Hi, we need a delivery robot for factories and warehouses: an open, self-driving carrier with four shelves that takes totes between stores, packing and the lines, so that pickers stop walking. Each shelf takes 20 kg, 80 kg in all, in our customers' usual totes (510 x 345 x 128 mm and 410 x 280 x 132 mm), loaded from either side. People on foot will be all round it. It has to see pallets and feet ahead, have an emergency stop in reach at both ends (ISO 13850), and let someone beside it send it to its next stop. One person must be able to push it out of the way.

It runs indoors on dry floors at 1.2 m/s, up and down 8 degree ramps and over 15 mm door sills. Fully loaded, it must stop from full speed within 0.6 m and hold on the ramp with the power cut. We want 10 hours on a charge, on a round that is about a third loaded, a third empty and a third standing. It parks itself on the charging dock we already have: contacts 113 and 149 mm above the floor, infrared beacon at 131 mm. Keep it within 550 mm wide, 850 long and 1,400 high, and under 75 kg. People will lean on it, so 200 N on its top, a stop button or a shelf edge mustn't damage anything. Battery and drive wheels get changed on site with hand tools.

We'll build about 400 a year. It's a mid-priced product: cost matters, but not at the price of downtime. We assemble in house and buy from the usual subcontractors for sheet metal, machining, castings, extrusions, plastics, printed parts, rubber, finishing and electronics.

# The design

## What the ramp, the stop and the totes ask

I size at the limit: 75 kg of robot and 80 kg of load, 155 kg.

- **Ramp:** 155 x 9.81 x sin 8° = 212 N. On 165 mm wheels that is 212 x 0.0825 / 2 = 8.7 N m each, to climb or to hold.
- **Speed:** 1.2 m/s is 139 rpm.
- **Energy:** 10 h at a mean 75 W is 750 Wh.
- **Totes:** the 510 mm side runs lengthwise, so a 500 mm wide shelf is enough and both long sides stay open.

## Keeping the drive wheels on the floor

Two driven wheels in the middle let the robot turn on the spot. Castors at both ends steady it, which makes six points of contact.

| Choice | Alternative | Why it loses |
|---|---|---|
| Drive wheel and front castor on a rocker each side | All six wheels fixed to the frame | At the foot of an 8° ramp the drive wheels hang 240 x tan 8° x 284/524 = 18 mm in the air |
| | Sprung drive wheels | At a friction of 0.45 the loaded ramp takes 212 / 0.45 = 470 N on the tyres, eight tenths of an empty 60 kg robot; its four castors would share the last fifth |
| Hub motors | Gearmotors in line | Only 52 mm lies between tyre and side wall; the battery is behind it |
| A column at each end | One column, shelves cantilevered | 80 kg at 290 mm bends its foot with 228 N m all the time |
| Lidar in a slot round the base | Lidar on top | It looks over half-loaded pallets and low carts |

The rocker turns 130 mm ahead of the wheel, and the trailing castor touches the floor 110 mm ahead of that. The tyre therefore takes 110/240 = 46% of whatever rests on the pivot, and grip grows with the load. At the ramp's foot the rocker turns about 5.6° against the frame; rubber buffers stop it at 7°.

Moving the pivot back would load the tyres more, but the pivot is also the line over which the frame tips when braking. I keep it forward.

## Drive and brakes

Each bought hub motor gives 9.5 N m rated and 25 N m peak. The ramp's 8.7 N m plus about 1 N m of rolling drag slightly exceeds the rating, so I ask the buyer how long the ramps are; the motors' heat on them is to be tested. The tyre's centre plane lies between the wheel's two bearings.

A spring-applied 12 N m brake in each hub closes when its current is cut. It gives 2 x 12 / 0.0825 / 155 = 1.9 m/s². The stop takes 1.2² / (2 x 1.9) = 0.38 m, plus 0.06 m while the brakes bite.

The motor is screwed to an extruded carrier that hangs under the rocker on two M8 screws, set straight by two pins, so a wheel comes out downwards with the skirt on.

## A low base and a light tower

Battery, computer and motor driver sit in a stepped steel pan whose floor is 40 mm up. Two side walls shut out the wheels, and one shaft through both carries the rockers. Four pillars hold the lid, which is also screwed to lugs on the walls so that the tower's sway goes into them. Four posts on the lid carry the deck plate and leave a 25 mm slot for the lidar.

The shelves are 192 mm apart. Above a 15.5 mm lip that leaves 176 mm to pass a 132 mm tote. A flat 2.66 mm sheet under 20 kg would sag about 9 mm over 575 mm; upturned lips make the section about eight times stiffer.

The columns are bolted up first. Each shelf slides in between them, lies on pins, and is shimmed before it is screwed, so bending errors don't pull the tower out of shape.

A 200 N push on the head acts 947 mm above the columns' feet. If the front column took it alone, its outermost M6 screw would see 189 N m x 36 / (36² + 2 x 13² + 8²) mm = 4.0 kN. A class 8.8 M6 takes 11.6 kN, and its 12 mm of thread in the column sees 4,000 / (π x 6 x 12 / 2) = 35 MPa of shear, against about 100 for 6063-T6.

## Pieces at 400 a year

| Pieces | Material | Process and what it asks |
|---|---|---|
| Pan, walls, rockers, pads, lugs | Mild steel, 3 and 8 mm | Laser, bend, weld, powder coat; threads masked |
| Pivot shaft | S355 | Turned, journals ground |
| Pillars, posts, battery stays | Free-cutting steel | Turned from bright bar |
| Hub carriers | Aluminium 6061 | Extruded, cut into 82 mm lengths, drilled |
| Columns | Aluminium 6063 | One extrusion for both, so 800 lengths share a die |
| Deck plate, shelves | Aluminium 6061, 5052 | Laser, the shelves then bent; their lips end before the round corners |
| Skirt, deck cover | ABS, 3 mm | Thermoformed; walls lean almost 3° |
| Head, sensor pod, column cap | ABS | Injection moulded, with draft |
| Front stop box | PA12 | Printed, so no tool |

Bought: hub motors, castors, a 25.6 V 30 Ah battery, computer, motor driver, lidar, depth camera, floor sensor, touch screen, switches.

## Cables, docking and stopping

Motor leads leave through the axles and take the rocker's travel in a quarter turn. The tower's cables cross the slot behind the lidar, in its blind quarter, and rise inside the columns. Contact bars and an infrared receiver sit at the dock's heights at both ends.

One stop button is in a box on the front column's outer face, 930 mm up, the other on top of the rear column. Under the top shelf the front one would lie hidden, 127 mm in from the shelf's edge; here it stands out 25 mm past the column's right side. The box ends 38 mm from the column's middle, as the floor sensor's view reaches 33 mm to either side there. Each of two loops runs through both buttons, and either loop alone cuts the drives and lets the brakes close. A button beside the rear stop frees the brakes for pushing.

## Building and servicing

Base, shell (lid and skirt) and tower are wired on separate benches. The shell goes onto the base, the tower onto its posts, and they are plugged together through the service opening. Battery and shelves come last.

For the battery, the lowest shelf and two hatches come out. It then passes under the second shelf with almost 50 mm to spare. A drive wheel needs the robot raised, a plug cover off, two plugs pulled, a cable tie cut and two M8 screws out. Reaching the computer means lifting off tower and shell.

## Check against the brief

| Target | Verdict |
|---|---|
| 4 x 20 kg, both totes | Met for size; each shelf has 569 mm of length between its screw heads for the 510 mm tote. Strength to be tested |
| 1.2 m/s | Met on the level and uphill: 250 W at 9.5 N m is 251 rpm, against 139 needed. Missed down an 8° ramp: the brakes keep only 1.9 - 9.81 x sin 8° = 0.5 m/s² there, so the controller holds it to 0.5 m/s. Stopping there from 1.2 m/s would take at least twice the grip that holding does, so I ask the buyer whether 0.5 m/s will do |
| 8° ramp | Torque met: climbing takes about 9.7 N m a wheel, just over the 9.5 rated but far below the 25 peak, so only for short ramps; holding takes 8.7 against a 12 N m brake. Holding also needs a friction of about 0.45; to be tested |
| 15 mm sill | To be tested; it needs a run-up, as from a standstill a 75 mm castor takes 4/3 of its load to climb 15 mm, more than the tyres grip. Larger castors have to be worked out |
| Stop in 0.6 m | On the level 0.44 m calculated, about 0.48 m if the tyres slide; to be tested |
| 10 h | Calculated for the stated round: 768 Wh / 75 W = 10.2 h, with hardly any reserve for an ageing battery; to be tested. Worn to 80% it lasts 8.2 h, so the pack must grow to 750 / 0.8 / 25.6 = 37 Ah. Driving loaded without a halt, about 7.5 h |
| 550 x 850 x 1,400 mm | Met: 500 x 740 x 1,240 |
| Under 75 kg | Met: 60 kg budget, about 66 kg by parts tally; to be weighed |
| 200 N leaning | Missed: pushed on the head, the robot tips before 200 N is reached, backwards when empty and sideways at any load. Empty, it also tips sideways at 60 x 9.81 x 0.15 / 0.93 = 95 N on the front stop button, and at about as little on the top shelf's edge. Strength to be tested |
| Sees pallets and feet ahead | Lidar, camera and floor sensor fitted; to be tested. An empty pallet, 144 mm high, lies below the lidar's slot at 221 mm and is left to the other two |
| Stop at both ends, next stop set on the spot | Met for reach at both ends (930 and about 1,085 mm up, within 600 to 1,700) and for the screen; ISO 13850 is still to be assessed, and its yellow ground behind the buttons isn't in the model yet |
| Own dock | Met for contact and beacon heights; docking to be tested |
| Pushed by one person | Met on the level, against 2 x 1 / 0.0825 = 24 N of drag, with charge, the key on and no stop button pressed; missed with a flat battery, as the brakes stay shut. A small reserve battery must feed the brakes while the release button is held; its charging and change-over on the power board have to be worked out |
| Battery and wheels on site | Met with hand tools, but a wheel also needs a jack or blocks to raise the robot |
| Mid price | Not costed; suppliers' prices are needed before release. Downtime isn't shown either: the time to swap a computer has to be measured |

Trade-offs, all still open:

- With 20 kg on each of the two upper shelves only, the brakes give 2.7 m/s² for a robot of 66 kg and 2.9 for one of 60 kg, and I estimate that the frame starts to tip at 3.0. Pivots must move forward, and the front castors further still, or the tyres lose grip on the ramp; how far has to be worked out, also for a full top shelf alone, and within 850 mm of length with the bumpers on.
- Empty, about 75 N forwards at the rear column's top lifts the rear castors, and 115 to 135 N backwards on the head tips the robot; sideways about 72 N does, and fully loaded still only 140 x 9.81 x 0.15 / 1.23 = 167 N. Even ballasted to 75 kg, it needs its tipping line 200 x 1.23 / (75 x 9.81) = 0.33 m from the middle on every side; 550 mm of width can't give that, so the buyer must choose between more width and more weight.
- The front posts each hide about 8° of the lidar's view, 0.14 m at 1 m, enough for a leg. Sensors that cover these angles must be added.
- There is no bumper at either end and no obstacle sensor at the rear, so it reverses only to creep onto its dock. A pressure-sensitive bumper at each end, clear of the dock, and a safety-rated lidar must open both stop loops, yet let the release button still free the brakes.

None of these changes is drawn in the model below. Stance, pivots, castors, bumpers, lidar and the sensors for its hidden angles hold up its release; the reserve battery, the 37 Ah pack and the stop buttons' yellow ground must follow before delivery.

design.py (build123d, millimetres) builds the pieces and their assembly, and ends with product, the parts list, where each made piece names the folder of its shop programs. Its other words: bodies: what moves as one, the first standing still; joins: how the copies of a body hold; joints: a tree, each at 0 in the pose drawn; holds_by: the pair that keeps a setting, or hand, or load; stops: copies that meet at the end of a range; rolls: how it runs on the floor; order: each copy with the way it comes from, and how far; show: about six seconds of the product at work; along: threaded on before the wire is fixed; prop: only held or worked on; carries: the load of its use; yearly: how many are made in a year; spec: the ratings, loads, sizes and flows of such a product; drives: what moves each axis; tools: tool points with their payload; harnesses: wires and cables with their ends, holds and runs, cut to length. Part 1 of 4:

FILE: design.py
"""Four-tray warehouse delivery robot. It drives toward -y; +x is its own left side."""

import math

from build123d import *


# Stock sheet and inside bend radii
STEEL, STEEL_BEND = 3.04, 3
THIN, THIN_BEND = 1.9, 2
TRAY_T, TRAY_BEND = 2.66, 3
PLATE_T = 7.94
CLEAR = {3: 3.4, 4: 4.5, 5: 5.5, 6: 6.6, 8: 9}  # clearance holes, ISO 273 medium

# Wheels
WHEEL_D, TYRE_W = 165, 45  # 6.5 inch hub motor
WHEEL_X, AXLE_Z = 190, WHEEL_D / 2
AXLE_D, HUB_PILOT_D, HUB_PILOT_L, HUB_PILOT_HOLE, HUB_CIRCLE = 17, 30, 2.5, 30.5, 54  # the motor's mounting flange
CASTOR_D, CASTOR_W, CASTOR_H, CASTOR_TRAIL = 75, 58, 92, 22
CASTOR_X, CASTOR_Y = 150, 262
CASTOR_PLATE_W, CASTOR_PLATE_L, CASTOR_PLATE_T, CASTOR_SCREW_X, CASTOR_SCREW_Y = 48, 76, 4, 14, 28
CASTOR_PAD_W, CASTOR_PAD_R = 64, 3

# Chassis: a stepped pan between two side walls, which shut the wheels out of the electronics bay; four pillars carry the lid
PAN_Z, PAN_W, PAN_NOSE, PAN_TAIL, PAN_R, RISER_Y, CORNER_R = 40, 224, -325, 333, 45, 183, 8
WING_W, WING_Y, WING_ROOT_R = 380, 195, 2
SHELF_Z = CASTOR_H + PLATE_T
FLOOR, SHELF, WALL_X = PAN_Z + STEEL, SHELF_Z + STEEL, PAN_W / 2
WALL_FRONT, WALL_KNEE, WALL_REAR, WALL_TOP, WALL_TAIL, WALL_WINDOW = -235, 120, 305, 214, 125, 56
FRONT_PILLAR, REAR_PILLAR, PILLAR_D = (98, -222), (150, 210), 19.05
LID_W, LID_L, LID_R, LID_TOP = 388, 654, 54, 218
LID_Z = LID_TOP - THIN
LID_LUG_X, LID_LUG_Y, LID_LUG_PLAY, LID_SCREW_HOLE = 124, (-45, 90), 0.15, 7  # the lid is screwed to two lugs on each wall, and so braces the pillars against the tower's sway; holes ISO 273 coarse
LID_TAB_L, LID_TAB_R, LID_TAB_PLAY = 20, 1.5, 0.4  # a tab on each wall, over the axle, sets the lid on the pillars
PILLAR_L = LID_Z - SHELF
POST_D, POST_L, SPIGOT_D, SPIGOT_L, SPIGOT_HOLE, POST_SINK = 15.875, 56, 12, 1.5, 12.4, 18
THREAD_DEPTH = {6: 14, 8: 22}
DRILL_PAST, END_CHAMFER = 4, 0.5
GROMMET_D, GROMMET_BORE, GROMMET_X, GROMMET_Y, GROMMET_GATE = 30, 24, 45, -212, 12  # in the blind quarter behind the lidar
SKIRT_SIDE_SCREW, SKIRT_END_SCREW = (186, 222), (60, 319)
OPENING_W, OPENING_L, OPENING_Y, OPENING_R = 180, 484, 58, 15  # service opening over the battery, the fuses, the control board and the tower's plugs
HATCH_W, HATCH_L, HATCH_SCREW_X, HATCH_SCREW_Y = 208, 500, 98, 170
BAY_X, BAY_REAR = 80, 156  # an opening in each side of the floor, for a motor's lead and plugs
BAY_COVER_W, BAY_COVER_L, BAY_COVER_X, BAY_COVER_R, BAY_SCREW_Y = 37, 218, 96, 4, 101
BAY_COVER_Y = (BAY_REAR - WALL_WINDOW / 2) / 2

# Rockers: on each side one arm carries the drive wheel and the front castor, so that the tyres bear two fifths of the weight at any load
# The pivot lies so far forward that, with 20 kg on each upper tray, the frame stays down to 3.0 m/s2; the brakes give 2.75, and the tyres slide before it lifts.
PIVOT_Y, PIVOT_Z, ROCK = -130, 190, 7  # the foot and the crest of an 8 degree ramp take 5.6 degrees each way
SHAFT_D, SHAFT_HOLE, SHOULDER_X, JOURNAL_D, END_PLAY = 25.4, 25.7, 117, 19.97, 0.4  # journals 20 f7
BUSH_BORE, BUSH_D, BUSH_L, BUSH_FLANGE, BUSH_WALL = 20, 23, 16.5, 30, 1.5  # ISO 3547, sold oversize for an H7 seat
SLEEVE_D, SLEEVE_L, SLEEVE_NECK, SLEEVE_HOLE, SLEEVE_CHAMFER = 31.75, 60, 29, 29.3, 1
PIVOT_WASHER_D, PIVOT_WASHER_T = 30, 1.5
ARM_X, ARM_TOE, ARM_HEEL, ARM_TOE_H, ARM_PEAK, ARM_PEAK_R, ARM_HEEL_R = 120, -296, -205, 14, (-134, 216), 23, 40
ARM_WINDOW = [(-250, 118), (-205, 118), (-140, 146), (-205, 146)]
BUFFER_X, BUFFER_D, BUFFER_H, BUFFER_FACES = 126, 20, 15, [(25, 186), (-222, 172)]  # (y, z) where the arm lands at +ROCK and at -ROCK
LUG_W, LUG_L, LAND_L = 22, 24, 30
SLEEVE_X = SHOULDER_X + BUSH_WALL
SLEEVE_NECK_L = ARM_X + PLATE_T - SLEEVE_X
SHAFT_END = SLEEVE_X + SLEEVE_L + BUSH_WALL + END_PLAY
HUB_FLANGE = ARM_X + PLATE_T - WHEEL_X

# Hub carriers: each hangs under its rocker's saddle on two screws, so that a wheel comes out downward with the skirt on
CARRIER_W, CARRIER_L, CARRIER_H, CARRIER_Z, CARRIER_GAP, CARRIER_R = 29, 140, 82, 50, 100, 2
CARRIER_SCREW_X, CARRIER_PIN_X, CARRIER_SCREW_Y, CARRIER_PIN_DEPTH, SADDLE_PIN_HOLE = 133, 143.5, 60, 14, 5.2
SADDLE_LIP = 2  # room for the inner weld
CARRIER_TOP = CARRIER_Z + CARRIER_H

# Battery
BATTERY_W, BATTERY_L, BATTERY_H, BATTERY_Y = 120, 195, 155, 32
PAD_W, PAD_L, PAD_R, PAD_T, PAD_SQUEEZE = 110, 100, 5, 6, 1.8  # foam, squeezed 30%
CRADLE_W, CRADLE_L, CRADLE_H, CRADLE_END_H, CRADLE_SHORT = BATTERY_W + 3, BATTERY_L + 3, 60, 40, 10
STAY_D, STAY_X, CLAMP_W = 12.7, 71, 162
BATTERY_Z = FLOOR + THIN + PAD_T - PAD_SQUEEZE
CLAMP_Z = BATTERY_Z + BATTERY_H + PAD_T - PAD_SQUEEZE
STAY_L = CLAMP_Z - FLOOR

# Electronics
UNIT_W, UNIT_L, UNIT_Y, UNIT_EAR_T, UNIT_SCREW_X, UNIT_SCREW_Y = 144, 100, 250, 2, 78, 38
COMPUTER_H, DRIVER_H, PORT_Z = 40, 31, 16
BRIDGE_SPAN, BRIDGE_FOOT, BRIDGE_SCREW_X, BRIDGE_SCREW_EDGE = 176, 20, 100, 12
LIDAR_BRIDGE_L, LIDAR_BRIDGE_H, BOARD_BRIDGE_L, BOARD_BRIDGE_H = 64, 75, 114, 38
LIDAR_Y, LIDAR_W, LIDAR_BASE_H, LIDAR_D, LIDAR_H, LIDAR_HOLES, LIDAR_PLAY = -272, 60, 40, 54, 72, 44, 2
LIDAR_Z = SHELF + LIDAR_BRIDGE_H
STANDOFF_D, STANDOFF_L, BOARD_T, BOARD_R, BOARD_HOLE = 4.2, 10, 1.6, 3, 3.2
POWER_W, POWER_L, POWER_Y = 170, 110, 247
POWER_Z = SHELF + BOARD_BRIDGE_H - THIN + STANDOFF_L
POWER_HOLES = [(x, y) for x in (-79, -5, 79) for y in (-49, 49)]
CONTROL_W, CONTROL_L, CONTROL_X, CONTROL_Y, CONTROL_Z = 110, 72, 30, -137, PAN_Z + STANDOFF_L
CONTROL_HOLES = [(-50, -31), (50, -31), (-50, 31), (50, 27)]
LAMP_Y, LAMP_W, LAMP_L, LAMP_H, LAMP_SCREW_X, LAMP_LEAD_X, LAMP_HOLE = -157, 110, 22, 11, 62, -42, 12
BREAKER_X, BREAKER_Y, BREAKER_L, BREAKER_W, BREAKER_H = -45, 316, 51, 19, 38  # the main switch faces down, a finger's length inside the tail
BREAKER_ROCKER_L, BREAKER_ROCKER_W, BREAKER_PLAY, BREAKER_SCREW_X, BREAKER_TAB_X = 31, 14, 0.4, 21, 12

# Skirt and deck cover, thermoformed. A line is (distance from the corners' centres, z) on the outside.
COVER_T, COVER_BEND = 3, 3
SKIRT_W, SKIRT_L, SKIRT_R, SKIRT_LOW, SKIRT_TOP = 450, 716, 85, 76, 221
SKIRT_A, SKIRT_B = SKIRT_W / 2 - SKIRT_R, SKIRT_L / 2 - SKIRT_R
SKIRT_LINE = [(SKIRT_R, SKIRT_LOW), (79.5, 192), (74, 195.5), (73, 203), (60, SKIRT_TOP), (38, SKIRT_TOP)]  # the wall leans in for draft
SONAR_Z, SONAR_X, SONAR_D, SONAR_HOLE = 178, 14, 14, 14.5
DOCK_EYE_Z, PANEL_HOLE = 131, 16.5
BAR_Z, BAR_L, BAR_W, STUD_X = (113, 149), 64, 10, 22
KEY_X, KEY_HOLE, SOCKET_Y, SOCKET_Z, SOCKET_HOLE = -105, 12.3, 180, 102, 20.5
KEY_FLATS, SOCKET_FLATS, FLATS_PLAY = 10.5, 18.7, 0.3  # double-D cut-outs keep key switch and charge socket from turning
SKIRT_SCREW_HOLE = 5.5  # room for the plastic to grow
PLATE_Z = LID_TOP + POST_L
PLATE_TOP = PLATE_Z + PLATE_T
PLATE_W, PLATE_L, PLATE_R = 398, 670, 62
ACCESS_W, ACCESS_L, ACCESS_Y = 220, 440, 22  # the service opening in the deck plate
DECK_W, DECK_L, DECK_R, DECK_LOW, DECK_TOP, DECK_BEND = 416, 686, 70, 246, PLATE_TOP + COVER_T, 2
DECK_A, DECK_B = DECK_W / 2 - DECK_R, DECK_L / 2 - DECK_R
DECK_LINE = [(DECK_R, DECK_LOW), (68, DECK_TOP), (40, DECK_TOP)]
DECK_SCREW_X, DECK_SCREW_Y, COLUMN_GAP = 122, 306, 0.8
DECK_HATCH_W, DECK_HATCH_L, DECK_HATCH_GAP, DECK_HATCH_SCREW_X = 334, 504, 1, 140  # the deck's hatch, under the lowest tray

# Trays
TRAY_W, TRAY_L, TRAY_R, TRAY_Z, TRAY_PITCH = 500, 580, 55, 306, 192
TRAY_LEVELS = [TRAY_Z + k * TRAY_PITCH for k in range(4)]
LIP_ANGLE, LIP_L, LIP_SHORT, LIP_R, FLANGE_H = 50, 18, 3, 8, 19  # the lips are straight bends that end before the corners
LIP_FOOT = TRAY_W / 2 - LIP_L * math.cos(math.radians(LIP_ANGLE))
LIP_RISE = LIP_L * math.sin(math.radians(LIP_ANGLE))
TRAY_FLAT_W = 2 * (LIP_FOOT - (TRAY_BEND + TRAY_T) * math.tan(math.radians(LIP_ANGLE / 2)))
TRAY_FLAT_L = TRAY_L - 2 * (TRAY_BEND + TRAY_T)
LIP_RUN, FLANGE_RUN = TRAY_FLAT_L - 2 * (TRAY_R + LIP_SHORT), TRAY_FLAT_W - 2 * (TRAY_R + LIP_SHORT)
TRAY_SCREW_X, TRAY_SCREW_Z, TRAY_HOLE = (-61, -45, 45, 61), 11.5, 5.8
SHIM_W, SHIM_T, SHIM_SLOT = 140, 0.91, 7  # a tray slides in with play; shims picked from 0.3 to 1.21 then take up paint and bending errors
PIN_D, PIN_L, PIN_WALL, PIN_CHAMFER, PIN_SLOT = 5, 20, 1, 1, 0.6  # it lies on four pins while its screws go in
MAT_W, MAT_L, MAT_R, MAT_T, MAT_X, MAT_Y = 190, 400, 8, 3, 60, 20
TOTE, SMALL_TOTE, TOTE_WALL = (345, 510, 128), (280, 410, 132), 2.5
TOTE_AT, SMALL_TOTE_AT = (-48, -8), (-62, -40)

# Columns. In their section x runs across and y outward from the flat inner face.
COLUMN_W, COLUMN_EDGE, COLUMN_D, COLUMN_L, COLUMN_WALL, COLUMN_R = 196, 26, 44, 765, 2.5, 2
CROWN_R = ((COLUMN_W / 2) ** 2 + (COLUMN_D - COLUMN_EDGE) ** 2) / (2 * (COLUMN_D - COLUMN_EDGE))
COLUMN_Y, COLUMN_TOP = TRAY_L / 2 + SHIM_T, PLATE_TOP + COLUMN_L
LIGHT_Y, LIGHT_MOUTH, LIGHT_SLOT, LIGHT_DEPTH, LIGHT_LIP = 13, 11, 14, 8, 2.2
END_PAD_W, END_PAD_L, END_PAD_R, END_PAD_T = 5.4, 13.4, 1, 5  # soft foam on each diffuser's end gives 2.5, for both saw cuts and 55 K of warming
DIFFUSER_L = COLUMN_L - END_PAD_T
STRIP_W, STRIP_Z, STRIP_LEDS, STRIP_PITCH = 8, 28, 29, 25
HEAD_PORTS = [(-82, 13), (82, 13), (0, 36)]  # screw ports
PORTS, PORT_D, PORT_BOSS = [*HEAD_PORTS, (0, 8)], 5, 11
RAIL_X, RAIL_W, RAIL_T = 53, 30, 6  # thick lands for the tray screws
DUCT_X, DUCT_Y, DUCT_D, LEAD_X, LEAD_D = 40, 22, 24, 93, 8  # cable ways
CAP_EDGE, CAP_RISE, CAP_WALL = 7, 8, 3
CAP_R = ((COLUMN_W / 2) ** 2 + CAP_RISE**2) / (2 * CAP_RISE)
RIB_X, RIB_T, RIB_L, RIB_PLAY = (-22, 22), 1.6, 8, 0.1
CAP_WELL_D, CAP_BOSS_D, CAP_SLEEVE_D, CAP_SLEEVE_HOLE = 11.2, 15.2, 8, 8.5  # three sunk screws, tightened on steel sleeves

# Head. Its z axis points out of the screen.
HEAD_W, HEAD_H, HEAD_D, HEAD_R, HEAD_EDGE, HEAD_LEAN, HEAD_Y, HEAD_Z = 280, 190, 52, 25, 6, 26, -COLUMN_Y - 50, 1157
SHELL, BACK_T, NECK_FLOOR, DRAFT, ROOT_R = 2.5, 4, 4, 1.5, 0.8
WINDOW_W, WINDOW_H = 220, 138  # round the 217 x 135.6 that a 10.1 inch 16:10 panel lights
BUTTON_Y, BUTTON_Z, BUTTON_HOLE = -25, -18, 7.2
SIDE_COVER_L, SIDE_COVER_W, SIDE_COVER_Y, SIDE_COVER_LIP = 44, 12, 31, 2  # the soft cover above that button
NOTCH_Y, NOTCH_L, NOTCH_D = 32, 10, 2  # pry notches in the seam
NECK_RISE, NECK_FLARE, NECK_LEAN, NECK_R = 190, 20, 40, 5
WELL_X, WELL_Y, WELL_D, WELL_FLOOR = 123, 77, 9.4, 12
NECK_PLATE_W, NECK_PLATE_L, NECK_PLATE_Y, NECK_PLATE_T = 186, 39, 23.5, 4.76
BOSS_D, PILOT_D = 6.4, 2.3
SCREEN_W, SCREEN_H, SCREEN_T, SCREEN_EAR_X, SCREEN_EAR_Y, SCREEN_EAR_T = 230, 150, 10.5, 123, 40, 1.5
TABLET_W, TABLET_H, TABLET_Y, TABLET_SCREW_X, TABLET_SCREW_Y, TABLET_LIFT = 130, 58, 40, 61, 25, 5
SPEAKER_X, SPEAKER_UP, SPEAKER_D, GRILLE_PITCH, GRILLE_HOLE = 45, 78, 66, 9, 2.5

# Sensor pod. Its z axis points forward from the column's crown.
POD_Z, SADDLE_W, SADDLE_H, SADDLE_T, SADDLE_R = 1005, 148, 82, 3, 5
POD_ROWS = [(-12, 56, 69, 39), (48, 51, 50, 37.5)]  # z, half width at the top and at the bottom, half height
POD_BROW, POD_CHIN, POD_ROOT = (37, 44), (-13, 38), (-38, 3)  # (y, z) of the front's three edges
EYE_W, EYE_H, EYE_Y, SLIT_W, SLIT_H, SLIT_Y, PANE_T = 86, 40, 11.5, 64, 6, -24, 1.5
POD_SCREW_X, POD_SCREW_Y, POD_SINK, POD_LAND = 65.5, 24, 6.8, 5
CAMERA_TILT, CAMERA_FOOT, CAMERA_KNEE, CAMERA_ARM, CAMERA_UP = 30, -28, 3, 30, 20
CAMERA_FOOT_W, CAMERA_PLATE_W, CAMERA_PLATE_H, CAMERA_SCREW_X, CAMERA_FOOT_SCREWS = 14, 48, 20, 16, (-21, -9)
CAMERA_PLUG_X, CAMERA_HOLE_Z, CAMERA_HOLE = 33, 1032, 18
FLOOR_TILT, FLOOR_KNEE, FLOOR_ARM, FLOOR_ARM_W, FLOOR_OUT, FLOOR_BAR_TOP = 70, -18.5, 25, 12, 18.5, -3  # the floor sensor looks down through the slit
FLOOR_SENSOR_W, FLOOR_SENSOR_H, FLOOR_SENSOR_T, FLOOR_SCREW_X = 46, 14, 6, 16
FLOOR_HOLE_X, FLOOR_HOLE_Y, FLOOR_HOLE = 42, -18, 12

# Stop buttons: one in a box on the front column's outer face, beside the floor sensor's view, and one on top of the rear column
STOP_X, STOP_Z, STOP_TRAVEL = -98, 930, 4
TOP_STOP_X, TOP_STOP_Y = -44, 21  # in plain sight and clear of the cargo, ISO 13850
STOP_KEY_W, STOP_KEY_R, STOP_KEY_PLAY = 1.6, 9.5, 0.2  # the locating lug and its key recess, IEC 60947-5-1
RELEASE_X = 50  # the brakes' release button lies under the hand that pushes
STOP_BOX_L, STOP_BOX_D, STOP_BOX_H, STOP_WALL, STOP_LUG = 60, 28, 36, 3, 5
STOP_SCREWS, STOP_WIRE_X, STOP_WIRE_HOLE = [(-POD_SCREW_X, -25), (-POD_SCREW_X, 25)], -48, 12  # in the same thick land as the pod's screws
MOUNT_W, MOUNT_H, MOUNT_BASE = 19, 4.6, 1.4  # cable tie mounts
TIE_SADDLE_H, TIE_SADDLE_FLOOR, TIE_SLOT_W, TIE_SLOT_H = 6.6, 3.4, 5.4, 1.9  # a saddle's screw head lies below the tie's tunnel

# Bent pieces, as the line of the sheet's underside
PAN_LINE = [(PAN_NOSE, SHELF_Z), (-RISER_Y, SHELF_Z), (-RISER_Y, PAN_Z), (RISER_Y, PAN_Z), (RISER_Y, SHELF_Z), (PAN_TAIL, SHELF_Z)]
CRADLE_LINE = [(s * (CRADLE_W / 2 + THIN), z) for s, z in ((-1, CRADLE_H), (-1, 0), (1, 0), (1, CRADLE_H))]
CRADLE_END_LINE = [(s * (CRADLE_L / 2 + THIN), z) for s, z in ((-1, CRADLE_END_H), (-1, 0), (1, 0), (1, CRADLE_END_H))]
LIP_LINE = [(-TRAY_W / 2, LIP_RISE), (-LIP_FOOT, 0), (LIP_FOOT, 0), (TRAY_W / 2, LIP_RISE)]
FLANGE_LINE = [(-TRAY_L / 2, FLANGE_H), (-TRAY_L / 2, 0), (TRAY_L / 2, 0), (TRAY_L / 2, FLANGE_H)]
CAMERA_LINE = [(CAMERA_FOOT, 0), (CAMERA_KNEE, 0), (CAMERA_KNEE + CAMERA_ARM * math.cos(math.radians(CAMERA_TILT)), CAMERA_ARM * math.sin(math.radians(CAMERA_TILT)))]
FLOOR_LINE = [(FLOOR_KNEE + FLOOR_ARM * math.cos(math.radians(FLOOR_TILT)), FLOOR_ARM * math.sin(math.radians(FLOOR_TILT))), (FLOOR_KNEE, 0), (FLOOR_BAR_TOP, 0)]

UP = (Align.CENTER, Align.CENTER, Align.MIN)
DOWN = (Align.CENTER, Align.CENTER, Align.MAX)
CUT = Mode.SUBTRACT
FLIP, HALF_TURN = Rot(180, 0, 0), Rot(0, 0, 180)


def four(x, y, about=(0, 0)):
    return [(about[0] + i * x, about[1] + j * y) for j in (-1, 1) for i in (-1, 1)]


def bridge_line(height):
    x, top = BRIDGE_SPAN / 2, height - THIN
    return [(-x - BRIDGE_FOOT, 0), (-x, 0), (-x, top), (x, top), (x, 0), (x + BRIDGE_FOOT, 0)]


def bridge_holes(length, y=0):
    return four(BRIDGE_SCREW_X, length / 2 - BRIDGE_SCREW_EDGE, (0, y))


# Hole patterns
CASTORS = four(CASTOR_X, CASTOR_Y)
CASTOR_SCREWS = four(CASTOR_SCREW_X, CASTOR_SCREW_Y)
HUB_SCREWS = [(p.position.X, p.position.Y) for p in PolarLocations(HUB_CIRCLE / 2, 4, 45).local_locations]
PILLARS = [(s * x, y) for x, y in (FRONT_PILLAR, REAR_PILLAR) for s in (-1, 1)]
LID_SCREWS = [(s * LID_LUG_X, y) for s in (1, -1) for y in LID_LUG_Y]
GROMMETS = [(-GROMMET_X, GROMMET_Y), (GROMMET_X, GROMMET_Y)]
STAYS = [(-STAY_X, BATTERY_Y), (STAY_X, BATTERY_Y)]
HATCH_SCREWS = four(HATCH_SCREW_X, HATCH_SCREW_Y, (0, OPENING_Y))
UNIT_SCREWS = [p for y in (-UNIT_Y, UNIT_Y) for p in four(UNIT_SCREW_X, UNIT_SCREW_Y, (0, y))]
BRIDGE_SCREWS = bridge_holes(LIDAR_BRIDGE_L, LIDAR_Y) + bridge_holes(BOARD_BRIDGE_L, POWER_Y)
LIDAR_SCREWS = four(LIDAR_HOLES / 2, LIDAR_HOLES / 2)
LAMP_SCREWS = [(-LAMP_SCREW_X, LAMP_Y), (LAMP_SCREW_X, LAMP_Y)]
BAY_SCREWS = four(BAY_COVER_X, BAY_SCREW_Y, (0, BAY_COVER_Y))
BREAKER_SCREWS = [(BREAKER_X + x, BREAKER_Y) for x in (-BREAKER_SCREW_X, BREAKER_SCREW_X)]
CARRIER_SCREWS, CARRIER_PINS = ([(x, -CARRIER_SCREW_Y), (x, CARRIER_SCREW_Y)] for x in (CARRIER_SCREW_X, CARRIER_PIN_X))
FLOOR_SCREWS = [(-FLOOR_SCREW_X, 0), (FLOOR_SCREW_X, 0)]
CONTROL_STANDOFFS = [(CONTROL_X + x, CONTROL_Y + y) for x, y in CONTROL_HOLES]
SKIRT_SCREWS = four(*SKIRT_SIDE_SCREW) + four(*SKIRT_END_SCREW)
DECK_SCREWS = four(DECK_SCREW_X, DECK_SCREW_Y)
DECK_HATCH_SCREWS = [(-DECK_HATCH_SCREW_X, 0), (DECK_HATCH_SCREW_X, 0)]
COLUMN_SCREWS = [(x, s * (COLUMN_Y + y)) for s in (-1, 1) for x, y in PORTS]
DUCTS = [(x, -COLUMN_Y - DUCT_Y) for x in (-DUCT_X, DUCT_X)]
DECK_DUCTS = four(DUCT_X, COLUMN_Y + DUCT_Y)
DECK_TIE_X, DECK_TIE_Y = 126, -250  # screwed cable tie saddles under the deck plate
DECK_TIES = {"right front": (-DUCT_X - 5, DECK_TIE_Y), "data deck": (DUCT_X - 8, DECK_TIE_Y), "camera deck": (DUCT_X + 10, DECK_TIE_Y), "left front": (DUCT_X + 30, DECK_TIE_Y),
           "floor deck": (DUCT_X - 26, DECK_TIE_Y), "rear middle": (-10, 266),
           **{f"{side} {name}": (s * DECK_TIE_X, y) for side, s in (("right", -1), ("left", 1)) for name, y in (("corner", -160), ("middle", -25), ("aft", 110), ("rear", 245))}}
LEADS = four(LEAD_X, COLUMN_Y + LIGHT_Y)
NECK_SCREWS = [(x, -COLUMN_Y - y) for x, y in HEAD_PORTS]
WELLS, SCREEN_EARS = four(WELL_X, WELL_Y), four(SCREEN_EAR_X, SCREEN_EAR_Y)
TABLET_SCREWS = four(TABLET_SCREW_X, TABLET_SCREW_Y, (0, TABLET_Y))


def on_skirt(side, along, z):
    """A place on the skirt's outside, with its z axis pointing out."""
    (r0, z0), (r1, z1) = next((a, b) for a, b in zip(SKIRT_LINE, SKIRT_LINE[1:]) if z <= b[1])
    r = r0 + (r1 - r0) * (z - z0) / (z1 - z0)
    turn, reach, x = {"front": (0, SKIRT_B, along), "left": (90, SKIRT_A, along), "rear": (180, SKIRT_B, -along)}[side]
    return Rot(0, 0, turn) * Plane((x, -reach - r, z), (1, 0, 0), (0, z0 - z1, r0 - r1)).location


def pod_facet(upper, lower, y, inset=0):
    """The plane of one of the pod's two front facets, with its origin at height y."""
    normal = Vector(0, lower[1] - upper[1], upper[0] - lower[0]).normalized()
    z = lower[1] - (y - lower[0]) * normal.Y / normal.Z - inset / normal.Z
    return Plane((0, y, z), (1, 0, 0), normal)


def on_crown(x, y, lift=0):
    """A place on the front column's crown, in the pod's frame."""
    return Pos(0, y, -CROWN_R) * Rot(0, math.degrees(math.asin(x / CROWN_R)), 0) * Pos(0, 0, CROWN_R + lift)


# Places of the sub-assemblies
SIDES = [Location(), HALF_TURN]
HUBS = [side * Plane((WHEEL_X, 0, AXLE_Z), (0, 1, 0), (1, 0, 0)).location for side in SIDES]
PIVOTS = [Plane((0, PIVOT_Y, PIVOT_Z), (0, 0, 1), (s, 0, 0)).location for s in (1, -1)]
WALLS = [Plane.YZ.offset(x).location for x in (WALL_X, -WALL_X - STEEL)]
ARMS = [Plane.YZ.offset(x).location for x in (ARM_X, -ARM_X - PLATE_T)]
BUFFERS = [Pos(0, y, z) * side * Pos(BUFFER_X, 0) for side in SIDES for y, z in BUFFER_FACES]
LID_LUGS = [Pos(0, y, LID_Z - PLATE_T) * side * Pos(LID_LUG_X, 0) for side in SIDES for y in LID_LUG_Y]
REAR_COLUMN = Pos(0, COLUMN_Y, PLATE_TOP)
FRONT_COLUMN = HALF_TURN * REAR_COLUMN
LIGHTS = [Pos(x, y, PLATE_TOP) * Rot(0, 0, 0 if x > 0 else 180) for x, y in four(COLUMN_W / 2 - LIGHT_DEPTH, COLUMN_Y + LIGHT_Y)]
HEAD = Pos(0, HEAD_Y, HEAD_Z) * Rot(90 - HEAD_LEAN, 0, 0)
NECK = HEAD.inverse() * Pos(0, 0, COLUMN_TOP)
NECK_WALL = NECK * Plane((0, -COLUMN_Y, 0), (1, 0, 0), (0, -NECK_RISE, NECK_LEAN)).offset(BACK_T).location
SPEAKERS = [NECK_WALL * Pos(x, SPEAKER_UP) for x in (-SPEAKER_X, SPEAKER_X)]
SCREEN = HEAD * Pos(0, 0, -SHELL)
TABLET = SCREEN * Pos(0, 0, -SCREEN_T - TABLET_LIFT)
POD = Pos(0, -COLUMN_Y - COLUMN_D, POD_Z) * Rot(90, 0, 0)
POD_SCREWS = [on_crown(x, POD_SCREW_Y, SADDLE_T) for x in (-POD_SCREW_X, POD_SCREW_X)]
EYE_SEAT = pod_facet(POD_BROW, POD_CHIN, EYE_Y, SHELL).location * FLIP
SLIT_SEAT = pod_facet(POD_CHIN, POD_ROOT, SLIT_Y, SHELL).location * FLIP
CAMERA_SEAT = Pos(0, CAMERA_KNEE) * Rot(CAMERA_TILT, 0, 0) * Pos(0, CAMERA_UP)
CAMERA = POD * CAMERA_SEAT * Pos(0, 0, THIN)
FLOOR_SEAT = Pos(0, FLOOR_KNEE) * Rot(FLOOR_TILT, 0, 0) * Pos(0, FLOOR_OUT)
FLOOR_SENSOR = POD * FLOOR_SEAT
STOP_BOX = Pos(0, -COLUMN_Y - COLUMN_D, STOP_Z) * Rot(90, 0, 0)
STOP = STOP_BOX * Pos(STOP_X, 0, STOP_BOX_D / 2) * Rot(0, -90, 0)
CAP = REAR_COLUMN * Pos(0, 0, COLUMN_L)
TOP_STOP_SEAT, RELEASE_SEAT = (Pos(0, TOP_STOP_Y, CAP_EDGE + CAP_RISE - CAP_R) * Rot(0, math.degrees(math.asin(x / CAP_R)), 0) * Pos(0, 0, CAP_R) for x in (TOP_STOP_X, RELEASE_X))
RELEASE = CAP * RELEASE_SEAT
STOPS = [STOP, CAP * TOP_STOP_SEAT]
BUTTON_SEAT = Pos(-HEAD_W / 2, BUTTON_Y, -HEAD_D) * Rot(0, DRAFT - 90, 0) * Pos(HEAD_D + BUTTON_Z, 0)
BUTTON = HEAD * BUTTON_SEAT
SIDE_COVER_SEAT = BUTTON_SEAT * Pos(0, SIDE_COVER_Y)
BARS = [on_skirt(side, 0, z) for side in ("front", "rear") for z in BAR_Z]
STUDS = [bar * Pos(x, 0, THIN) * FLIP for bar in BARS for x in (-STUD_X, STUD_X)]
TERMINAL_STUDS = 0, 2, 5, 7  # the right-hand studs take the ring terminals
TERMINALS = [STUDS[k] * Pos(0, 0, THIN + COVER_T + 4) for k in TERMINAL_STUDS]
DOCK_EYES = [on_skirt(side, 0, DOCK_EYE_Z) for side in ("front", "rear")]
SONAR = on_skirt("front", 0, SONAR_Z)
KEY, SERVICE_PORT = (on_skirt("rear", x, (SKIRT_LINE[3][1] + SKIRT_TOP) / 2) for x in (KEY_X, 0))
SOCKET = on_skirt("left", SOCKET_Y, SOCKET_Z)
SKIRT_HOLES = [
    *[(bar * Pos(x, 0), CLEAR[4]) for bar in BARS for x in (-STUD_X, STUD_X)],
    *[(SONAR * Pos(x, 0), SONAR_HOLE) for x in (-SONAR_X, SONAR_X)],
    *[(place, PANEL_HOLE) for place in DOCK_EYES],
    (SERVICE_PORT, KEY_HOLE),
]
SKIRT_KEYED_HOLES = [(KEY, KEY_HOLE, KEY_FLATS + FLATS_PLAY), (SOCKET, SOCKET_HOLE, SOCKET_FLATS + FLATS_PLAY)]
COMPUTER, DRIVER = Pos(0, -UNIT_Y, SHELF), HALF_TURN * Pos(0, -UNIT_Y, SHELF)
LIDAR = Pos(0, LIDAR_Y, LIDAR_Z)
BREAKER = Pos(BREAKER_X, BREAKER_Y, SHELF)

# Holes in the columns' walls: place in the column's frame, diameter, depth, tapped
TRAY_TAPS = [(Pos(x, 0, z + TRAY_SCREW_Z - PLATE_TOP) * Rot(90, 0, 0), 5, RAIL_T + 1, True) for z in TRAY_LEVELS for x in TRAY_SCREW_X]
PIN_SEATS = [Pos(x, 0, z - PIN_D / 2 - PLATE_TOP) * Rot(90, 0, 0) for z in TRAY_LEVELS for x in (-RAIL_X, RAIL_X)]
TRAY_HOLES = TRAY_TAPS + [(place, PIN_D, RAIL_T + 1, False) for place in PIN_SEATS]
FRONT_HOLES = [
    (FRONT_COLUMN.inverse() * place, d, depth, tapped)
    for place, d, depth, tapped in (
        *[(POD * screw * Pos(0, 0, -SADDLE_T), 3, POD_LAND + 1, True) for screw in POD_SCREWS],
        *[(POD * Pos(0, y), 3, 8, True) for y in CAMERA_FOOT_SCREWS],
        *[(STOP_BOX * on_crown(x, y), 3, POD_LAND + 1, True) for x, y in STOP_SCREWS],
        (POD * on_crown(CAMERA_PLUG_X, CAMERA_HOLE_Z - POD_Z), CAMERA_HOLE, 5, False),
        (POD * on_crown(FLOOR_HOLE_X, FLOOR_HOLE_Y), FLOOR_HOLE, 5, False),
        (STOP_BOX * on_crown(STOP_WIRE_X, 0), STOP_WIRE_HOLE, 5, False),
    )
]

# Sockets of the bought units (RJ45 to IEC 60603-7, USB to IEC 62680): plug, and x along their face
SOCKETS = {"RJ45": (11.9, 6.9, 13), "USB-A": (12.5, 5.1, 12), "USB-C": (8.4, 2.6, 6.5), "XT60": (15.8, 8.3, 8), "MR30": (12.2, 6, 6), "JST PHD 10": (12.3, 5.5, 4.5),
           "JST XH 3": (10.3, 6.2, 5), "JST XH 2": (7.8, 6.2, 5), "JST PH 2": (6.4, 5, 4.5), "JST VH 2": (8.4, 9, 7), "JST GH 4": (6.6, 4.5, 3.2)}
COMPUTER_PORTS = {"supply": ("JST VH 2", -52), "lidar": ("RJ45", -26), "screen": ("RJ45", 4), "camera": ("USB-A", 24), "service": ("USB-A", 44), "can": ("JST XH 3", 62)}
DRIVER_PORTS = {"left phases": ("MR30", -60), "left sensors": ("JST PHD 10", -38), "can": ("JST XH 3", -12), "supply": ("XT60", 12), "right sensors": ("JST PHD 10", 38), "right phases": ("MR30", 60)}
LIDAR_PORTS = {"supply": ("JST XH 2", -18), "data": ("RJ45", 4)}
TABLET_PORTS = {"right speaker": ("JST PH 2", -44), "button": ("JST PH 2", -29), "supply": ("JST XH 2", -14), "data": ("RJ45", 14), "left speaker": ("JST PH 2", 44)}


def outline(points):
    """A face through corners (x, y) or (x, y, radius)."""
    at, spans, edges = [Vector(*p[:2]) for p in points], [], []
    for k, (point, corner) in enumerate(zip(points, at)):
        radius = point[2] if len(point) > 2 else 0
        back, on = (at[k - 1] - corner).normalized(), (at[(k + 1) % len(at)] - corner).normalized()
        half = math.radians(back.get_angle(on)) / 2
        spans.append((corner + back * (radius / math.tan(half)), corner + on * (radius / math.tan(half))))
        if radius:
            edges.append(Edge.make_three_point_arc(spans[k][0], corner + (back + on).normalized() * (radius / math.sin(half) - radius), spans[k][1]))
    edges += [Edge.make_line(spans[k - 1][1], spans[k][0]) for k in range(len(at))]
    face = Face(Wire.combine(edges)[0])
    return face if face.normal_at().Z > 0 else -face


def skins(line, t, bend):
    """Both faces of a sheet that lies to the left of a line, as corners with their radii."""
    at = [Vector(*p) for p in line]
    ways = [(b - a).normalized() for a, b in zip(at, at[1:])]
    near, far = [], []
    for corner, a, b in zip(at, [ways[0], *ways], [*ways, ways[-1]]):
        turn = a.cross(b).Z
        across = corner + Vector(-(a + b).Y, (a + b).X) * (t / (1 + a.dot(b)))
        near.append((corner.X, corner.Y, 0 if a == b else bend + t * (turn > 0)))
        far.append((across.X, across.Y, 0 if a == b else bend + t * (turn < 0)))
    return near, far


def bent(line, t, bend):
    """The section of a sheet of even thickness along a line."""
    near, far = skins(line, t, bend)
    return outline(near + far[::-1])


def ring(section, a, b):
    """A section led round a rectangle whose corners' centres lie at +-a, +-b."""
    with BuildPart() as part:
        for turn, (x, y) in zip((0, 90, 180, 270), ((a, b), (b, a), (a, b), (b, a))):
            start = Rot(0, 0, turn) * Pos(x, y)
            face = start * (Plane.XZ * section)
            extrude(face, 2 * y)
            revolve(face, Axis(start.position, (0, 0, 1)), 90)
    return part.part


def turned(*points):
    """A solid of revolution about z through corners (r, z) or (r, z, radius)."""
    with BuildPart() as part:
        revolve(Plane.XZ * outline(points), Axis.Z)
    return part.part


def holes(points, d):
    with BuildSketch() as sketch:
        with Locations(*points):
            Circle(d / 2)
    return sketch.sketch


def double_d(d, flats):
    with BuildSketch() as sketch:
        Circle(d / 2)
        Rectangle(flats, d + 1, mode=Mode.INTERSECT)
    return sketch.sketch


def stop_cut_out():
    """The 16 mm panel hole with its key recess, IEC 60947-5-1."""
    with BuildSketch() as sketch:
        Circle(PANEL_HOLE / 2)
        Rectangle(STOP_KEY_R + STOP_KEY_PLAY, STOP_KEY_W + 2 * STOP_KEY_PLAY, align=(Align.MIN, Align.CENTER))
    return sketch.sketch


def tapped_hole(d):
    """A blind thread from z = 0 upward, with the tap drill's run-out and point."""
    core, depth = {6: 5, 8: 6.8}[d] / 2, THREAD_DEPTH[d]
    return turned((0, 0), (d / 2, 0), (d / 2, depth), (core, depth), (core, depth + DRILL_PAST), (0, depth + DRILL_PAST + 0.6 * core))


# ---------------------------------------------------------------- chassis

PAN_CUT_HOLES = [(STAYS + [p for castor in CASTORS[2:] for p in four(CASTOR_SCREW_X, CASTOR_SCREW_Y, castor)], CLEAR[6]), (PILLARS, CLEAR[8]), ([(LAMP_LEAD_X, LAMP_Y)], LAMP_HOLE),
                 (BREAKER_SCREWS, CLEAR[3])]
PAN_TAPS = UNIT_SCREWS + BRIDGE_SCREWS + LAMP_SCREWS + BAY_SCREWS
PAN_SIDE = [(WALL_X, PAN_NOSE, CORNER_R), (WALL_X, -WALL_WINDOW / 2, 0), (BAY_X, -WALL_WINDOW / 2, CORNER_R), (BAY_X, BAY_REAR, CORNER_R), (WALL_X, BAY_REAR, 0),
            (WALL_X, WING_Y, WING_ROOT_R), (WING_W / 2, WING_Y, CORNER_R), (WING_W / 2, PAN_TAIL, PAN_R)]
PAN_CORNERS = PAN_SIDE + [(-x, y, r) for x, y, r in PAN_SIDE[::-1]]
CRADLE_RUN, CRADLE_END_RUN = CRADLE_L - 2 * CRADLE_SHORT, CRADLE_W - 2 * CRADLE_SHORT


def breaker_cut_out():
    with BuildSketch() as sketch:
        RectangleRounded(BREAKER_ROCKER_L + 2 * BREAKER_PLAY, BREAKER_ROCKER_W + 2 * BREAKER_PLAY, 1)
    return sketch.sketch


def make_chassis_pan():
    with BuildPart() as part:
        extrude(Plane.YZ * bent(PAN_LINE, STEEL, STEEL_BEND), WING_W / 2, both=True)
        extrude(outline(PAN_CORNERS), SHELF, mode=Mode.INTERSECT)
        for points, d in (*PAN_CUT_HOLES, (PAN_TAPS, 3), (CONTROL_STANDOFFS, STANDOFF_D)):
            extrude(holes(points, d), SHELF, mode=CUT)
        extrude(Pos(BREAKER_X, BREAKER_Y) * breaker_cut_out(), SHELF, mode=CUT)
    return part.part


def make_plug_cover():
    with BuildPart() as part:
        add(slab(BAY_COVER_W, BAY_COVER_L, BAY_COVER_R, THIN))
        extrude(holes([(0, -BAY_SCREW_Y), (0, BAY_SCREW_Y)], 3.6), THIN, mode=CUT)
    return part.part


def make_side_wall():
    """Its sketch lies in the robot's y and z. It is welded along the pan's edge and stands on the rear wing."""
    outer, step = STEEL_BEND + STEEL, WING_Y - STEEL
    with BuildPart() as part:
        with BuildSketch():
            add(outline([(WALL_FRONT, SHELF_Z), (-RISER_Y, SHELF_Z, STEEL_BEND), (-RISER_Y, PAN_Z, outer), (RISER_Y, PAN_Z, outer), (RISER_Y, SHELF_Z, STEEL_BEND),
                         (step, SHELF_Z), (step, SHELF), (WALL_REAR, SHELF), (WALL_REAR, WALL_TAIL, CORNER_R), (WALL_KNEE, WALL_TOP, CORNER_R), (WALL_FRONT, WALL_TOP, CORNER_R)]))
            SlotCenterPoint((0, PAN_Z), (0, AXLE_Z), WALL_WINDOW, mode=CUT)  # the motor's lead goes down through it with the wheel; the hub carrier covers it
            add(holes([(PIVOT_Y, PIVOT_Z)], SHAFT_HOLE), mode=CUT)
            with Locations(*[(y, LID_Z - PLATE_T) for y in LID_LUG_Y]):  # notches set the lid lugs level with the pillars' tops
                Rectangle(LUG_L + 2 * LID_LUG_PLAY, PLATE_T, align=(Align.CENTER, Align.MIN), mode=CUT)
            with Locations((0, WALL_TOP)):
                RectangleRounded(LID_TAB_L, 2 * (LID_TOP - WALL_TOP), LID_TAB_R)
        extrude(amount=STEEL)
    return part.part


def make_pivot_shaft():
    with BuildPart() as part:
        Cylinder(JOURNAL_D / 2, 2 * SHAFT_END)
        chamfer(part.edges().filter_by(GeomType.CIRCLE), END_CHAMFER)
        Cylinder(SHAFT_D / 2, 2 * SHOULDER_X)
        bore = tapped_hole(8)
        with Locations(Pos(0, 0, -SHAFT_END), Pos(0, 0, SHAFT_END) * FLIP):
            add(bore, mode=CUT)
    return part.part


def arm_land(face, angle):
    """The corners, rear one first, of the edge that lies flat on a buffer when the arm has rocked by angle."""
    pivot = Vector(PIVOT_Y, PIVOT_Z)
    ends = [pivot + (Vector(face[0] + s * LAND_L / 2, face[1]) - pivot).rotate(Axis.Z, -angle) for s in (1, -1)]
    return [(end.X, end.Y, CORNER_R) for end in ends]


def rocker_arm_blank():
    """Its sketch lies in the robot's y and z."""
    tail, seat = CARRIER_L / 2, CARRIER_TOP + PLATE_T
    with BuildSketch() as sketch:
        add(outline([(ARM_TOE, SHELF_Z), (ARM_HEEL, SHELF_Z, ARM_HEEL_R), (-tail - 10, seat, ARM_HEEL_R), (tail, seat), (tail, seat + ARM_TOE_H, CORNER_R), *arm_land(BUFFER_FACES[0], ROCK),
                     (*ARM_PEAK, ARM_PEAK_R), *arm_land(BUFFER_FACES[1], -ROCK), (ARM_TOE, SHELF_Z + ARM_TOE_H, CORNER_R)]))
        add(outline([(*corner, CORNER_R) for corner in ARM_WINDOW]), mode=CUT)
        add(holes([(PIVOT_Y, PIVOT_Z)], SLEEVE_HOLE), mode=CUT)
    return sketch.sketch


def make_rocker_arm():
    with BuildPart() as part:
        extrude(rocker_arm_blank(), PLATE_T)
    return part.part


def rocker_saddle_blank():
    with BuildSketch() as sketch:
        with Locations((ARM_X - SADDLE_LIP, 0)):
            RectangleRounded(CARRIER_W + SADDLE_LIP, CARRIER_L, CASTOR_PAD_R, align=(Align.MIN, Align.CENTER))
    return sketch.sketch


def make_rocker_saddle():
    with BuildPart() as part:
        extrude(rocker_saddle_blank(), PLATE_T)
        for points, d in ((CARRIER_SCREWS, 8), (CARRIER_PINS, SADDLE_PIN_HOLE)):
            extrude(holes(points, d), PLATE_T, mode=CUT)
    return part.part


def hub_carrier_section():
    with BuildSketch() as sketch:
        with Locations((ARM_X, 0)):
            Rectangle(CARRIER_W, CARRIER_L, align=(Align.MIN, Align.CENTER))
        with Locations((ARM_X + PLATE_T, 0)):
            Rectangle(CARRIER_W, CARRIER_GAP, align=(Align.MIN, Align.CENTER), mode=CUT)
        fillet(sketch.vertices(), CARRIER_R)
        add(holes(CARRIER_SCREWS, CLEAR[8]), mode=CUT)
    return sketch.sketch


CARRIER_FACE = Plane((ARM_X + PLATE_T, 0, AXLE_Z - CARRIER_Z), (0, 1, 0), (1, 0, 0))


def make_hub_carrier():
    """Its cheeks flank the motor's brake, and two pins set the wheel straight."""
    with BuildPart() as part:
        extrude(hub_carrier_section(), CARRIER_H)
        for points, d in (([(0, 0)], HUB_PILOT_HOLE), (HUB_SCREWS, CLEAR[6])):
            extrude(CARRIER_FACE * holes(points, d), -PLATE_T, mode=CUT)
        with Locations(*[(x, y, CARRIER_H - CARRIER_PIN_DEPTH) for x, y in CARRIER_PINS]):
            Cylinder(PIN_D / 2, CARRIER_PIN_DEPTH, align=UP, mode=CUT)
            Cone(0, PIN_D / 2, 0.3 * PIN_D, align=DOWN, mode=CUT)
    return part.part


def make_rocker_sleeve():
    with BuildPart() as part:
        Cylinder(SLEEVE_NECK / 2, SLEEVE_NECK_L, align=UP)
        with Locations((0, 0, SLEEVE_NECK_L)):
            Cylinder(SLEEVE_D / 2, SLEEVE_L - SLEEVE_NECK_L, align=UP)
        rims = part.edges().filter_by(GeomType.CIRCLE).sort_by(Axis.Z)
        chamfer([rims[0], rims[-1]], END_CHAMFER)
        Hole(BUSH_D / 2)  # H7, reamed after welding
        chamfer(part.edges().filter_by(GeomType.CIRCLE).group_by(SortBy.RADIUS)[0], SLEEVE_CHAMFER)
    return part.part


def castor_pad_blank():
    return slab(CASTOR_PAD_W, CASTOR_PLATE_L, CASTOR_PAD_R, PLATE_T)


def make_castor_pad():
    """A castor is screwed to it from below, and so is changed with the covers on."""
    with BuildPart() as part:
        add(castor_pad_blank())
        extrude(holes(CASTOR_SCREWS, 6), PLATE_T, mode=CUT)
    return part.part


def stop_lug_blank():
    root = WALL_X + STEEL - BUFFER_X
    return outline([(root, -LUG_L / 2), (root + LUG_W, -LUG_L / 2, CORNER_R), (root + LUG_W, LUG_L / 2, CORNER_R), (root, LUG_L / 2)])


def make_stop_lug():
    with BuildPart() as part:
        extrude(stop_lug_blank(), PLATE_T)
        Hole(3)
    return part.part


def cradle_floor():
    with BuildSketch() as sketch:
        Rectangle(CRADLE_W - 2 * THIN_BEND, CRADLE_RUN)
        Rectangle(CRADLE_END_RUN, CRADLE_L - 2 * THIN_BEND)
    return sketch.sketch


def make_battery_cradle():
    with BuildPart() as part:
        extrude(cradle_floor(), THIN)
        extrude(Plane.XZ * bent(CRADLE_LINE, THIN, THIN_BEND), CRADLE_RUN / 2, both=True)
        extrude(Plane.YZ * bent(CRADLE_END_LINE, THIN, THIN_BEND), CRADLE_END_RUN / 2, both=True)
    return part.part


def make_battery_clamp():
    with BuildPart() as part:
        add(slab(CLAMP_W, PAD_L, OPENING_R, STEEL))
        extrude(holes([(-STAY_X, 0), (STAY_X, 0)], CLEAR[6]), STEEL, mode=CUT)
    return part.part


def bridge(length, height, top_holes, top_hole_d):
    with BuildPart() as part:
        extrude(Plane.XZ * bent(bridge_line(height), THIN, THIN_BEND), length / 2, both=True)
        extrude(holes(bridge_holes(length), CLEAR[4]), THIN, mode=CUT)
        extrude(holes(top_holes, top_hole_d), height, mode=CUT)
    return part.part

def make_lidar_bridge():
    return bridge(LIDAR_BRIDGE_L, LIDAR_BRIDGE_H, LIDAR_SCREWS, CLEAR[3])


def make_board_bridge():
    return bridge(BOARD_BRIDGE_L, BOARD_BRIDGE_H, POWER_HOLES, STANDOFF_D)


def lid_blank():
    with BuildPart() as part:
        with BuildSketch():
            RectangleRounded(LID_W, LID_L, LID_R)
            with Locations((0, OPENING_Y)):
                RectangleRounded(OPENING_W, OPENING_L, OPENING_R, mode=CUT)
            with Locations((0, LIDAR_Y)):
                RectangleRounded(LIDAR_W + 2 * LIDAR_PLAY, LIDAR_W + 2 * LIDAR_PLAY, 5 + LIDAR_PLAY, mode=CUT)
            with Locations(*GROMMETS):  # the tower's cables are laid in from the service opening
                Circle(GROMMET_D / 2, mode=CUT)
                Rectangle(GROMMET_GATE, GROMMET_D, align=(Align.CENTER, Align.MIN), mode=CUT)
            add(holes(PILLARS, SPIGOT_HOLE), mode=CUT)
            add(holes(LID_SCREWS, LID_SCREW_HOLE), mode=CUT)
            with GridLocations(PAN_W + STEEL, 0, 2, 1):
                Rectangle(STEEL + 2 * LID_TAB_PLAY, LID_TAB_L + 2 * LID_TAB_PLAY, mode=CUT)
        extrude(amount=THIN)
    return part.part


def make_chassis_lid():
    """Its black top is the floor of the lidar slot. The skirt's flange lies on it, and the two lift off as one."""
    with BuildPart() as part:
        add(lid_blank())
        extrude(holes(HATCH_SCREWS + SKIRT_SCREWS, 3), THIN, mode=CUT)
    return part.part


def make_service_hatch():
    with BuildPart() as part:
        add(slab(HATCH_W, HATCH_L, OPENING_R, THIN))
        extrude(holes(four(HATCH_SCREW_X, HATCH_SCREW_Y), 3.6), THIN, mode=CUT)
    return part.part


def tapped_bar(d, length, thread):
    with BuildPart() as part:
        Cylinder(d / 2, length, align=UP)
        chamfer(part.edges().filter_by(GeomType.CIRCLE), END_CHAMFER)
        bore = tapped_hole(thread)
        with Locations(Location(), Pos(0, 0, length) * FLIP):
            add(bore, mode=CUT)
    return part.part


def make_pillar():
    return tapped_bar(PILLAR_D, PILLAR_L, 8)


def make_battery_stay():
    return tapped_bar(STAY_D, STAY_L, 6)


def make_slot_post():
    with BuildPart() as part:
        Cylinder(POST_D / 2, POST_L, align=UP)
        Cylinder(SPIGOT_D / 2, SPIGOT_L, align=DOWN)
        rims = part.edges().filter_by(GeomType.CIRCLE).sort_by(Axis.Z)
        chamfer([rims[0], rims[-1]], END_CHAMFER)
        Hole(CLEAR[8] / 2)
    return part.part


def tube(d, bore, length):
    with BuildPart() as part:
        Cylinder(d / 2, length, align=UP)
        Hole(bore / 2)
    return part.part


def slab(w, length, r, t):
    with BuildPart() as part:
        with BuildSketch():
            RectangleRounded(w, length, r)
        extrude(amount=t)
    return part.part


def make_battery_pad():
    return slab(PAD_W, PAD_L, PAD_R, PAD_T)


def board(w, length, points):
    with BuildPart() as part:
        add(slab(w, length, BOARD_R, BOARD_T))
        extrude(holes(points, BOARD_HOLE), BOARD_T, mode=CUT)
    return part.part


def make_power_board():
    return board(POWER_W, POWER_L, POWER_HOLES)


def make_control_board():
    return board(CONTROL_W, CONTROL_L, CONTROL_HOLES)


# ---------------------------------------------------------------- skirt and deck


def make_skirt():
    with BuildPart() as part:
        add(ring(bent(SKIRT_LINE, COVER_T, COVER_BEND), SKIRT_A, SKIRT_B))
        extrude(holes(SKIRT_SCREWS, SKIRT_SCREW_HOLE), SKIRT_TOP, mode=CUT)
        for place, d in SKIRT_HOLES:
            with Locations(place):
                Hole(d / 2, COVER_T + 1)
        for place, d, flats in SKIRT_KEYED_HOLES:
            extrude(place * double_d(d, flats), COVER_T + 1, both=True, mode=CUT)
    return part.part


def make_contact_bar():
    with BuildPart() as part:
        add(slab(BAR_L, BAR_W, 2, THIN))
        extrude(holes([(-STUD_X, 0), (STUD_X, 0)], 4), THIN, mode=CUT)
    return part.part


def deck_plate_blank():
    with BuildSketch() as sketch:
        RectangleRounded(PLATE_W, PLATE_L, PLATE_R)
        add(holes(DECK_DUCTS, DUCT_D), mode=CUT)
        with Locations((0, ACCESS_Y)):
            RectangleRounded(ACCESS_W, ACCESS_L, OPENING_R, mode=CUT)
    return sketch.sketch


def make_deck_plate():
    with BuildPart() as part:
        extrude(deck_plate_blank(), PLATE_T)
        for points, d in ((COLUMN_SCREWS, CLEAR[6]), (LEADS, LEAD_D), (DECK_SCREWS + DECK_HATCH_SCREWS, 4), (DECK_TIES.values(), 3)):
            extrude(holes(points, d), PLATE_T, mode=CUT)
        with Locations(*[(x, y, PLATE_T) for x, y in PILLARS]):
            CounterSinkHole(CLEAR[8] / 2, POST_SINK / 2, counter_sink_angle=90)  # ISO 10642 M8
    return part.part


def column_outline(grow=0):
    with BuildSketch() as sketch:
        with Locations((0, COLUMN_D - CROWN_R)):
            Circle(CROWN_R + grow)
        with Locations((0, -grow)):
            Rectangle(COLUMN_W + 2 * grow, 2 * COLUMN_D, align=(Align.CENTER, Align.MIN), mode=Mode.INTERSECT)
        fillet(sketch.vertices(), max(COLUMN_R + grow, 1))
    return sketch.sketch


def deck_openings():
    hatch = outline([(x, y, OPENING_R + DECK_HATCH_GAP) for x, y in (four(DECK_HATCH_W / 2 + DECK_HATCH_GAP, DECK_HATCH_L / 2 + DECK_HATCH_GAP)[k] for k in (0, 1, 3, 2))])
    return [*[side * Pos(0, COLUMN_Y) * column_outline(COLUMN_GAP).face() for side in SIDES], hatch]


def make_deck_cover():
    inner = DECK_LINE[-1][0]
    with BuildPart() as part:
        add(ring(bent(DECK_LINE, COVER_T, DECK_BEND), DECK_A, DECK_B))
        with BuildSketch(Plane.XY.offset(PLATE_TOP)):
            RectangleRounded(2 * (DECK_A + inner), 2 * (DECK_B + inner), inner)
        extrude(amount=COVER_T)
        extrude(deck_openings(), DECK_TOP, mode=CUT)
        extrude(holes(DECK_SCREWS, SKIRT_SCREW_HOLE), DECK_TOP, mode=CUT)
    return part.part


def make_deck_hatch():
    """It covers the service opening and the four screws that hold the tower on."""
    with BuildPart() as part:
        add(slab(DECK_HATCH_W, DECK_HATCH_L, OPENING_R, COVER_T))
        extrude(holes(DECK_HATCH_SCREWS, SKIRT_SCREW_HOLE), COVER_T, mode=CUT)
    return part.part


# ---------------------------------------------------------------- columns and trays


def column_section():
    """Two cable ducts, four screw ports and a light channel in each edge."""
    slot_floor = COLUMN_W / 2 - LIGHT_DEPTH
    with BuildSketch() as duct:
        add(column_outline(-COLUMN_WALL))
        with Locations((COLUMN_WALL / 2, 0)):
            Rectangle(slot_floor - 1.5 * COLUMN_WALL, COLUMN_D, align=Align.MIN, mode=Mode.INTERSECT)
        add(outline([(RAIL_X - RAIL_W / 2 - 3, 0), (RAIL_X + RAIL_W / 2 + 3, 0), (RAIL_X + RAIL_W / 2, RAIL_T), (RAIL_X - RAIL_W / 2, RAIL_T)]), mode=CUT)
        for port, wall in zip(PORTS[1:], ((slot_floor, PORTS[1][1]), (0, COLUMN_D), (0, 0))):
            SlotCenterPoint(wall, port, PORT_BOSS, mode=CUT)
        with Locations((POD_SCREW_X, COLUMN_D + on_crown(POD_SCREW_X, 0).position.Z)):
            Circle(POD_LAND, mode=CUT)
    with BuildSketch() as channel:
        with Locations((slot_floor, LIGHT_Y)):
            RectangleRounded(LIGHT_DEPTH - LIGHT_LIP, LIGHT_SLOT, 0.4, align=(Align.MIN, Align.CENTER))
            Rectangle(LIGHT_DEPTH, LIGHT_MOUTH, align=(Align.MIN, Align.CENTER))
    with BuildSketch() as sketch:
        add(column_outline())
        for half in (duct.sketch, channel.sketch):
            add(half, mode=CUT)
            mirror(half, Plane.YZ, mode=CUT)
        add(holes(PORTS, PORT_D), mode=CUT)
    return sketch.sketch


def column(wall_holes):
    with BuildPart() as part:
        extrude(column_section(), COLUMN_L)
        with Locations(*[(x, y, 0) for x, y in PORTS], *[(x, y, COLUMN_L) for x, y in HEAD_PORTS]):
            Cylinder(3, 2 * (THREAD_DEPTH[6] + 2), mode=CUT)
        for size in sorted({hole[1:3] for hole in wall_holes}):
            with Locations(*[hole[0] for hole in wall_holes if hole[1:3] == size]):
                Hole(size[0] / 2, size[1])
    return part.part


def make_front_column():
    return column(TRAY_HOLES + FRONT_HOLES)


def make_rear_column():
    return column(TRAY_HOLES)
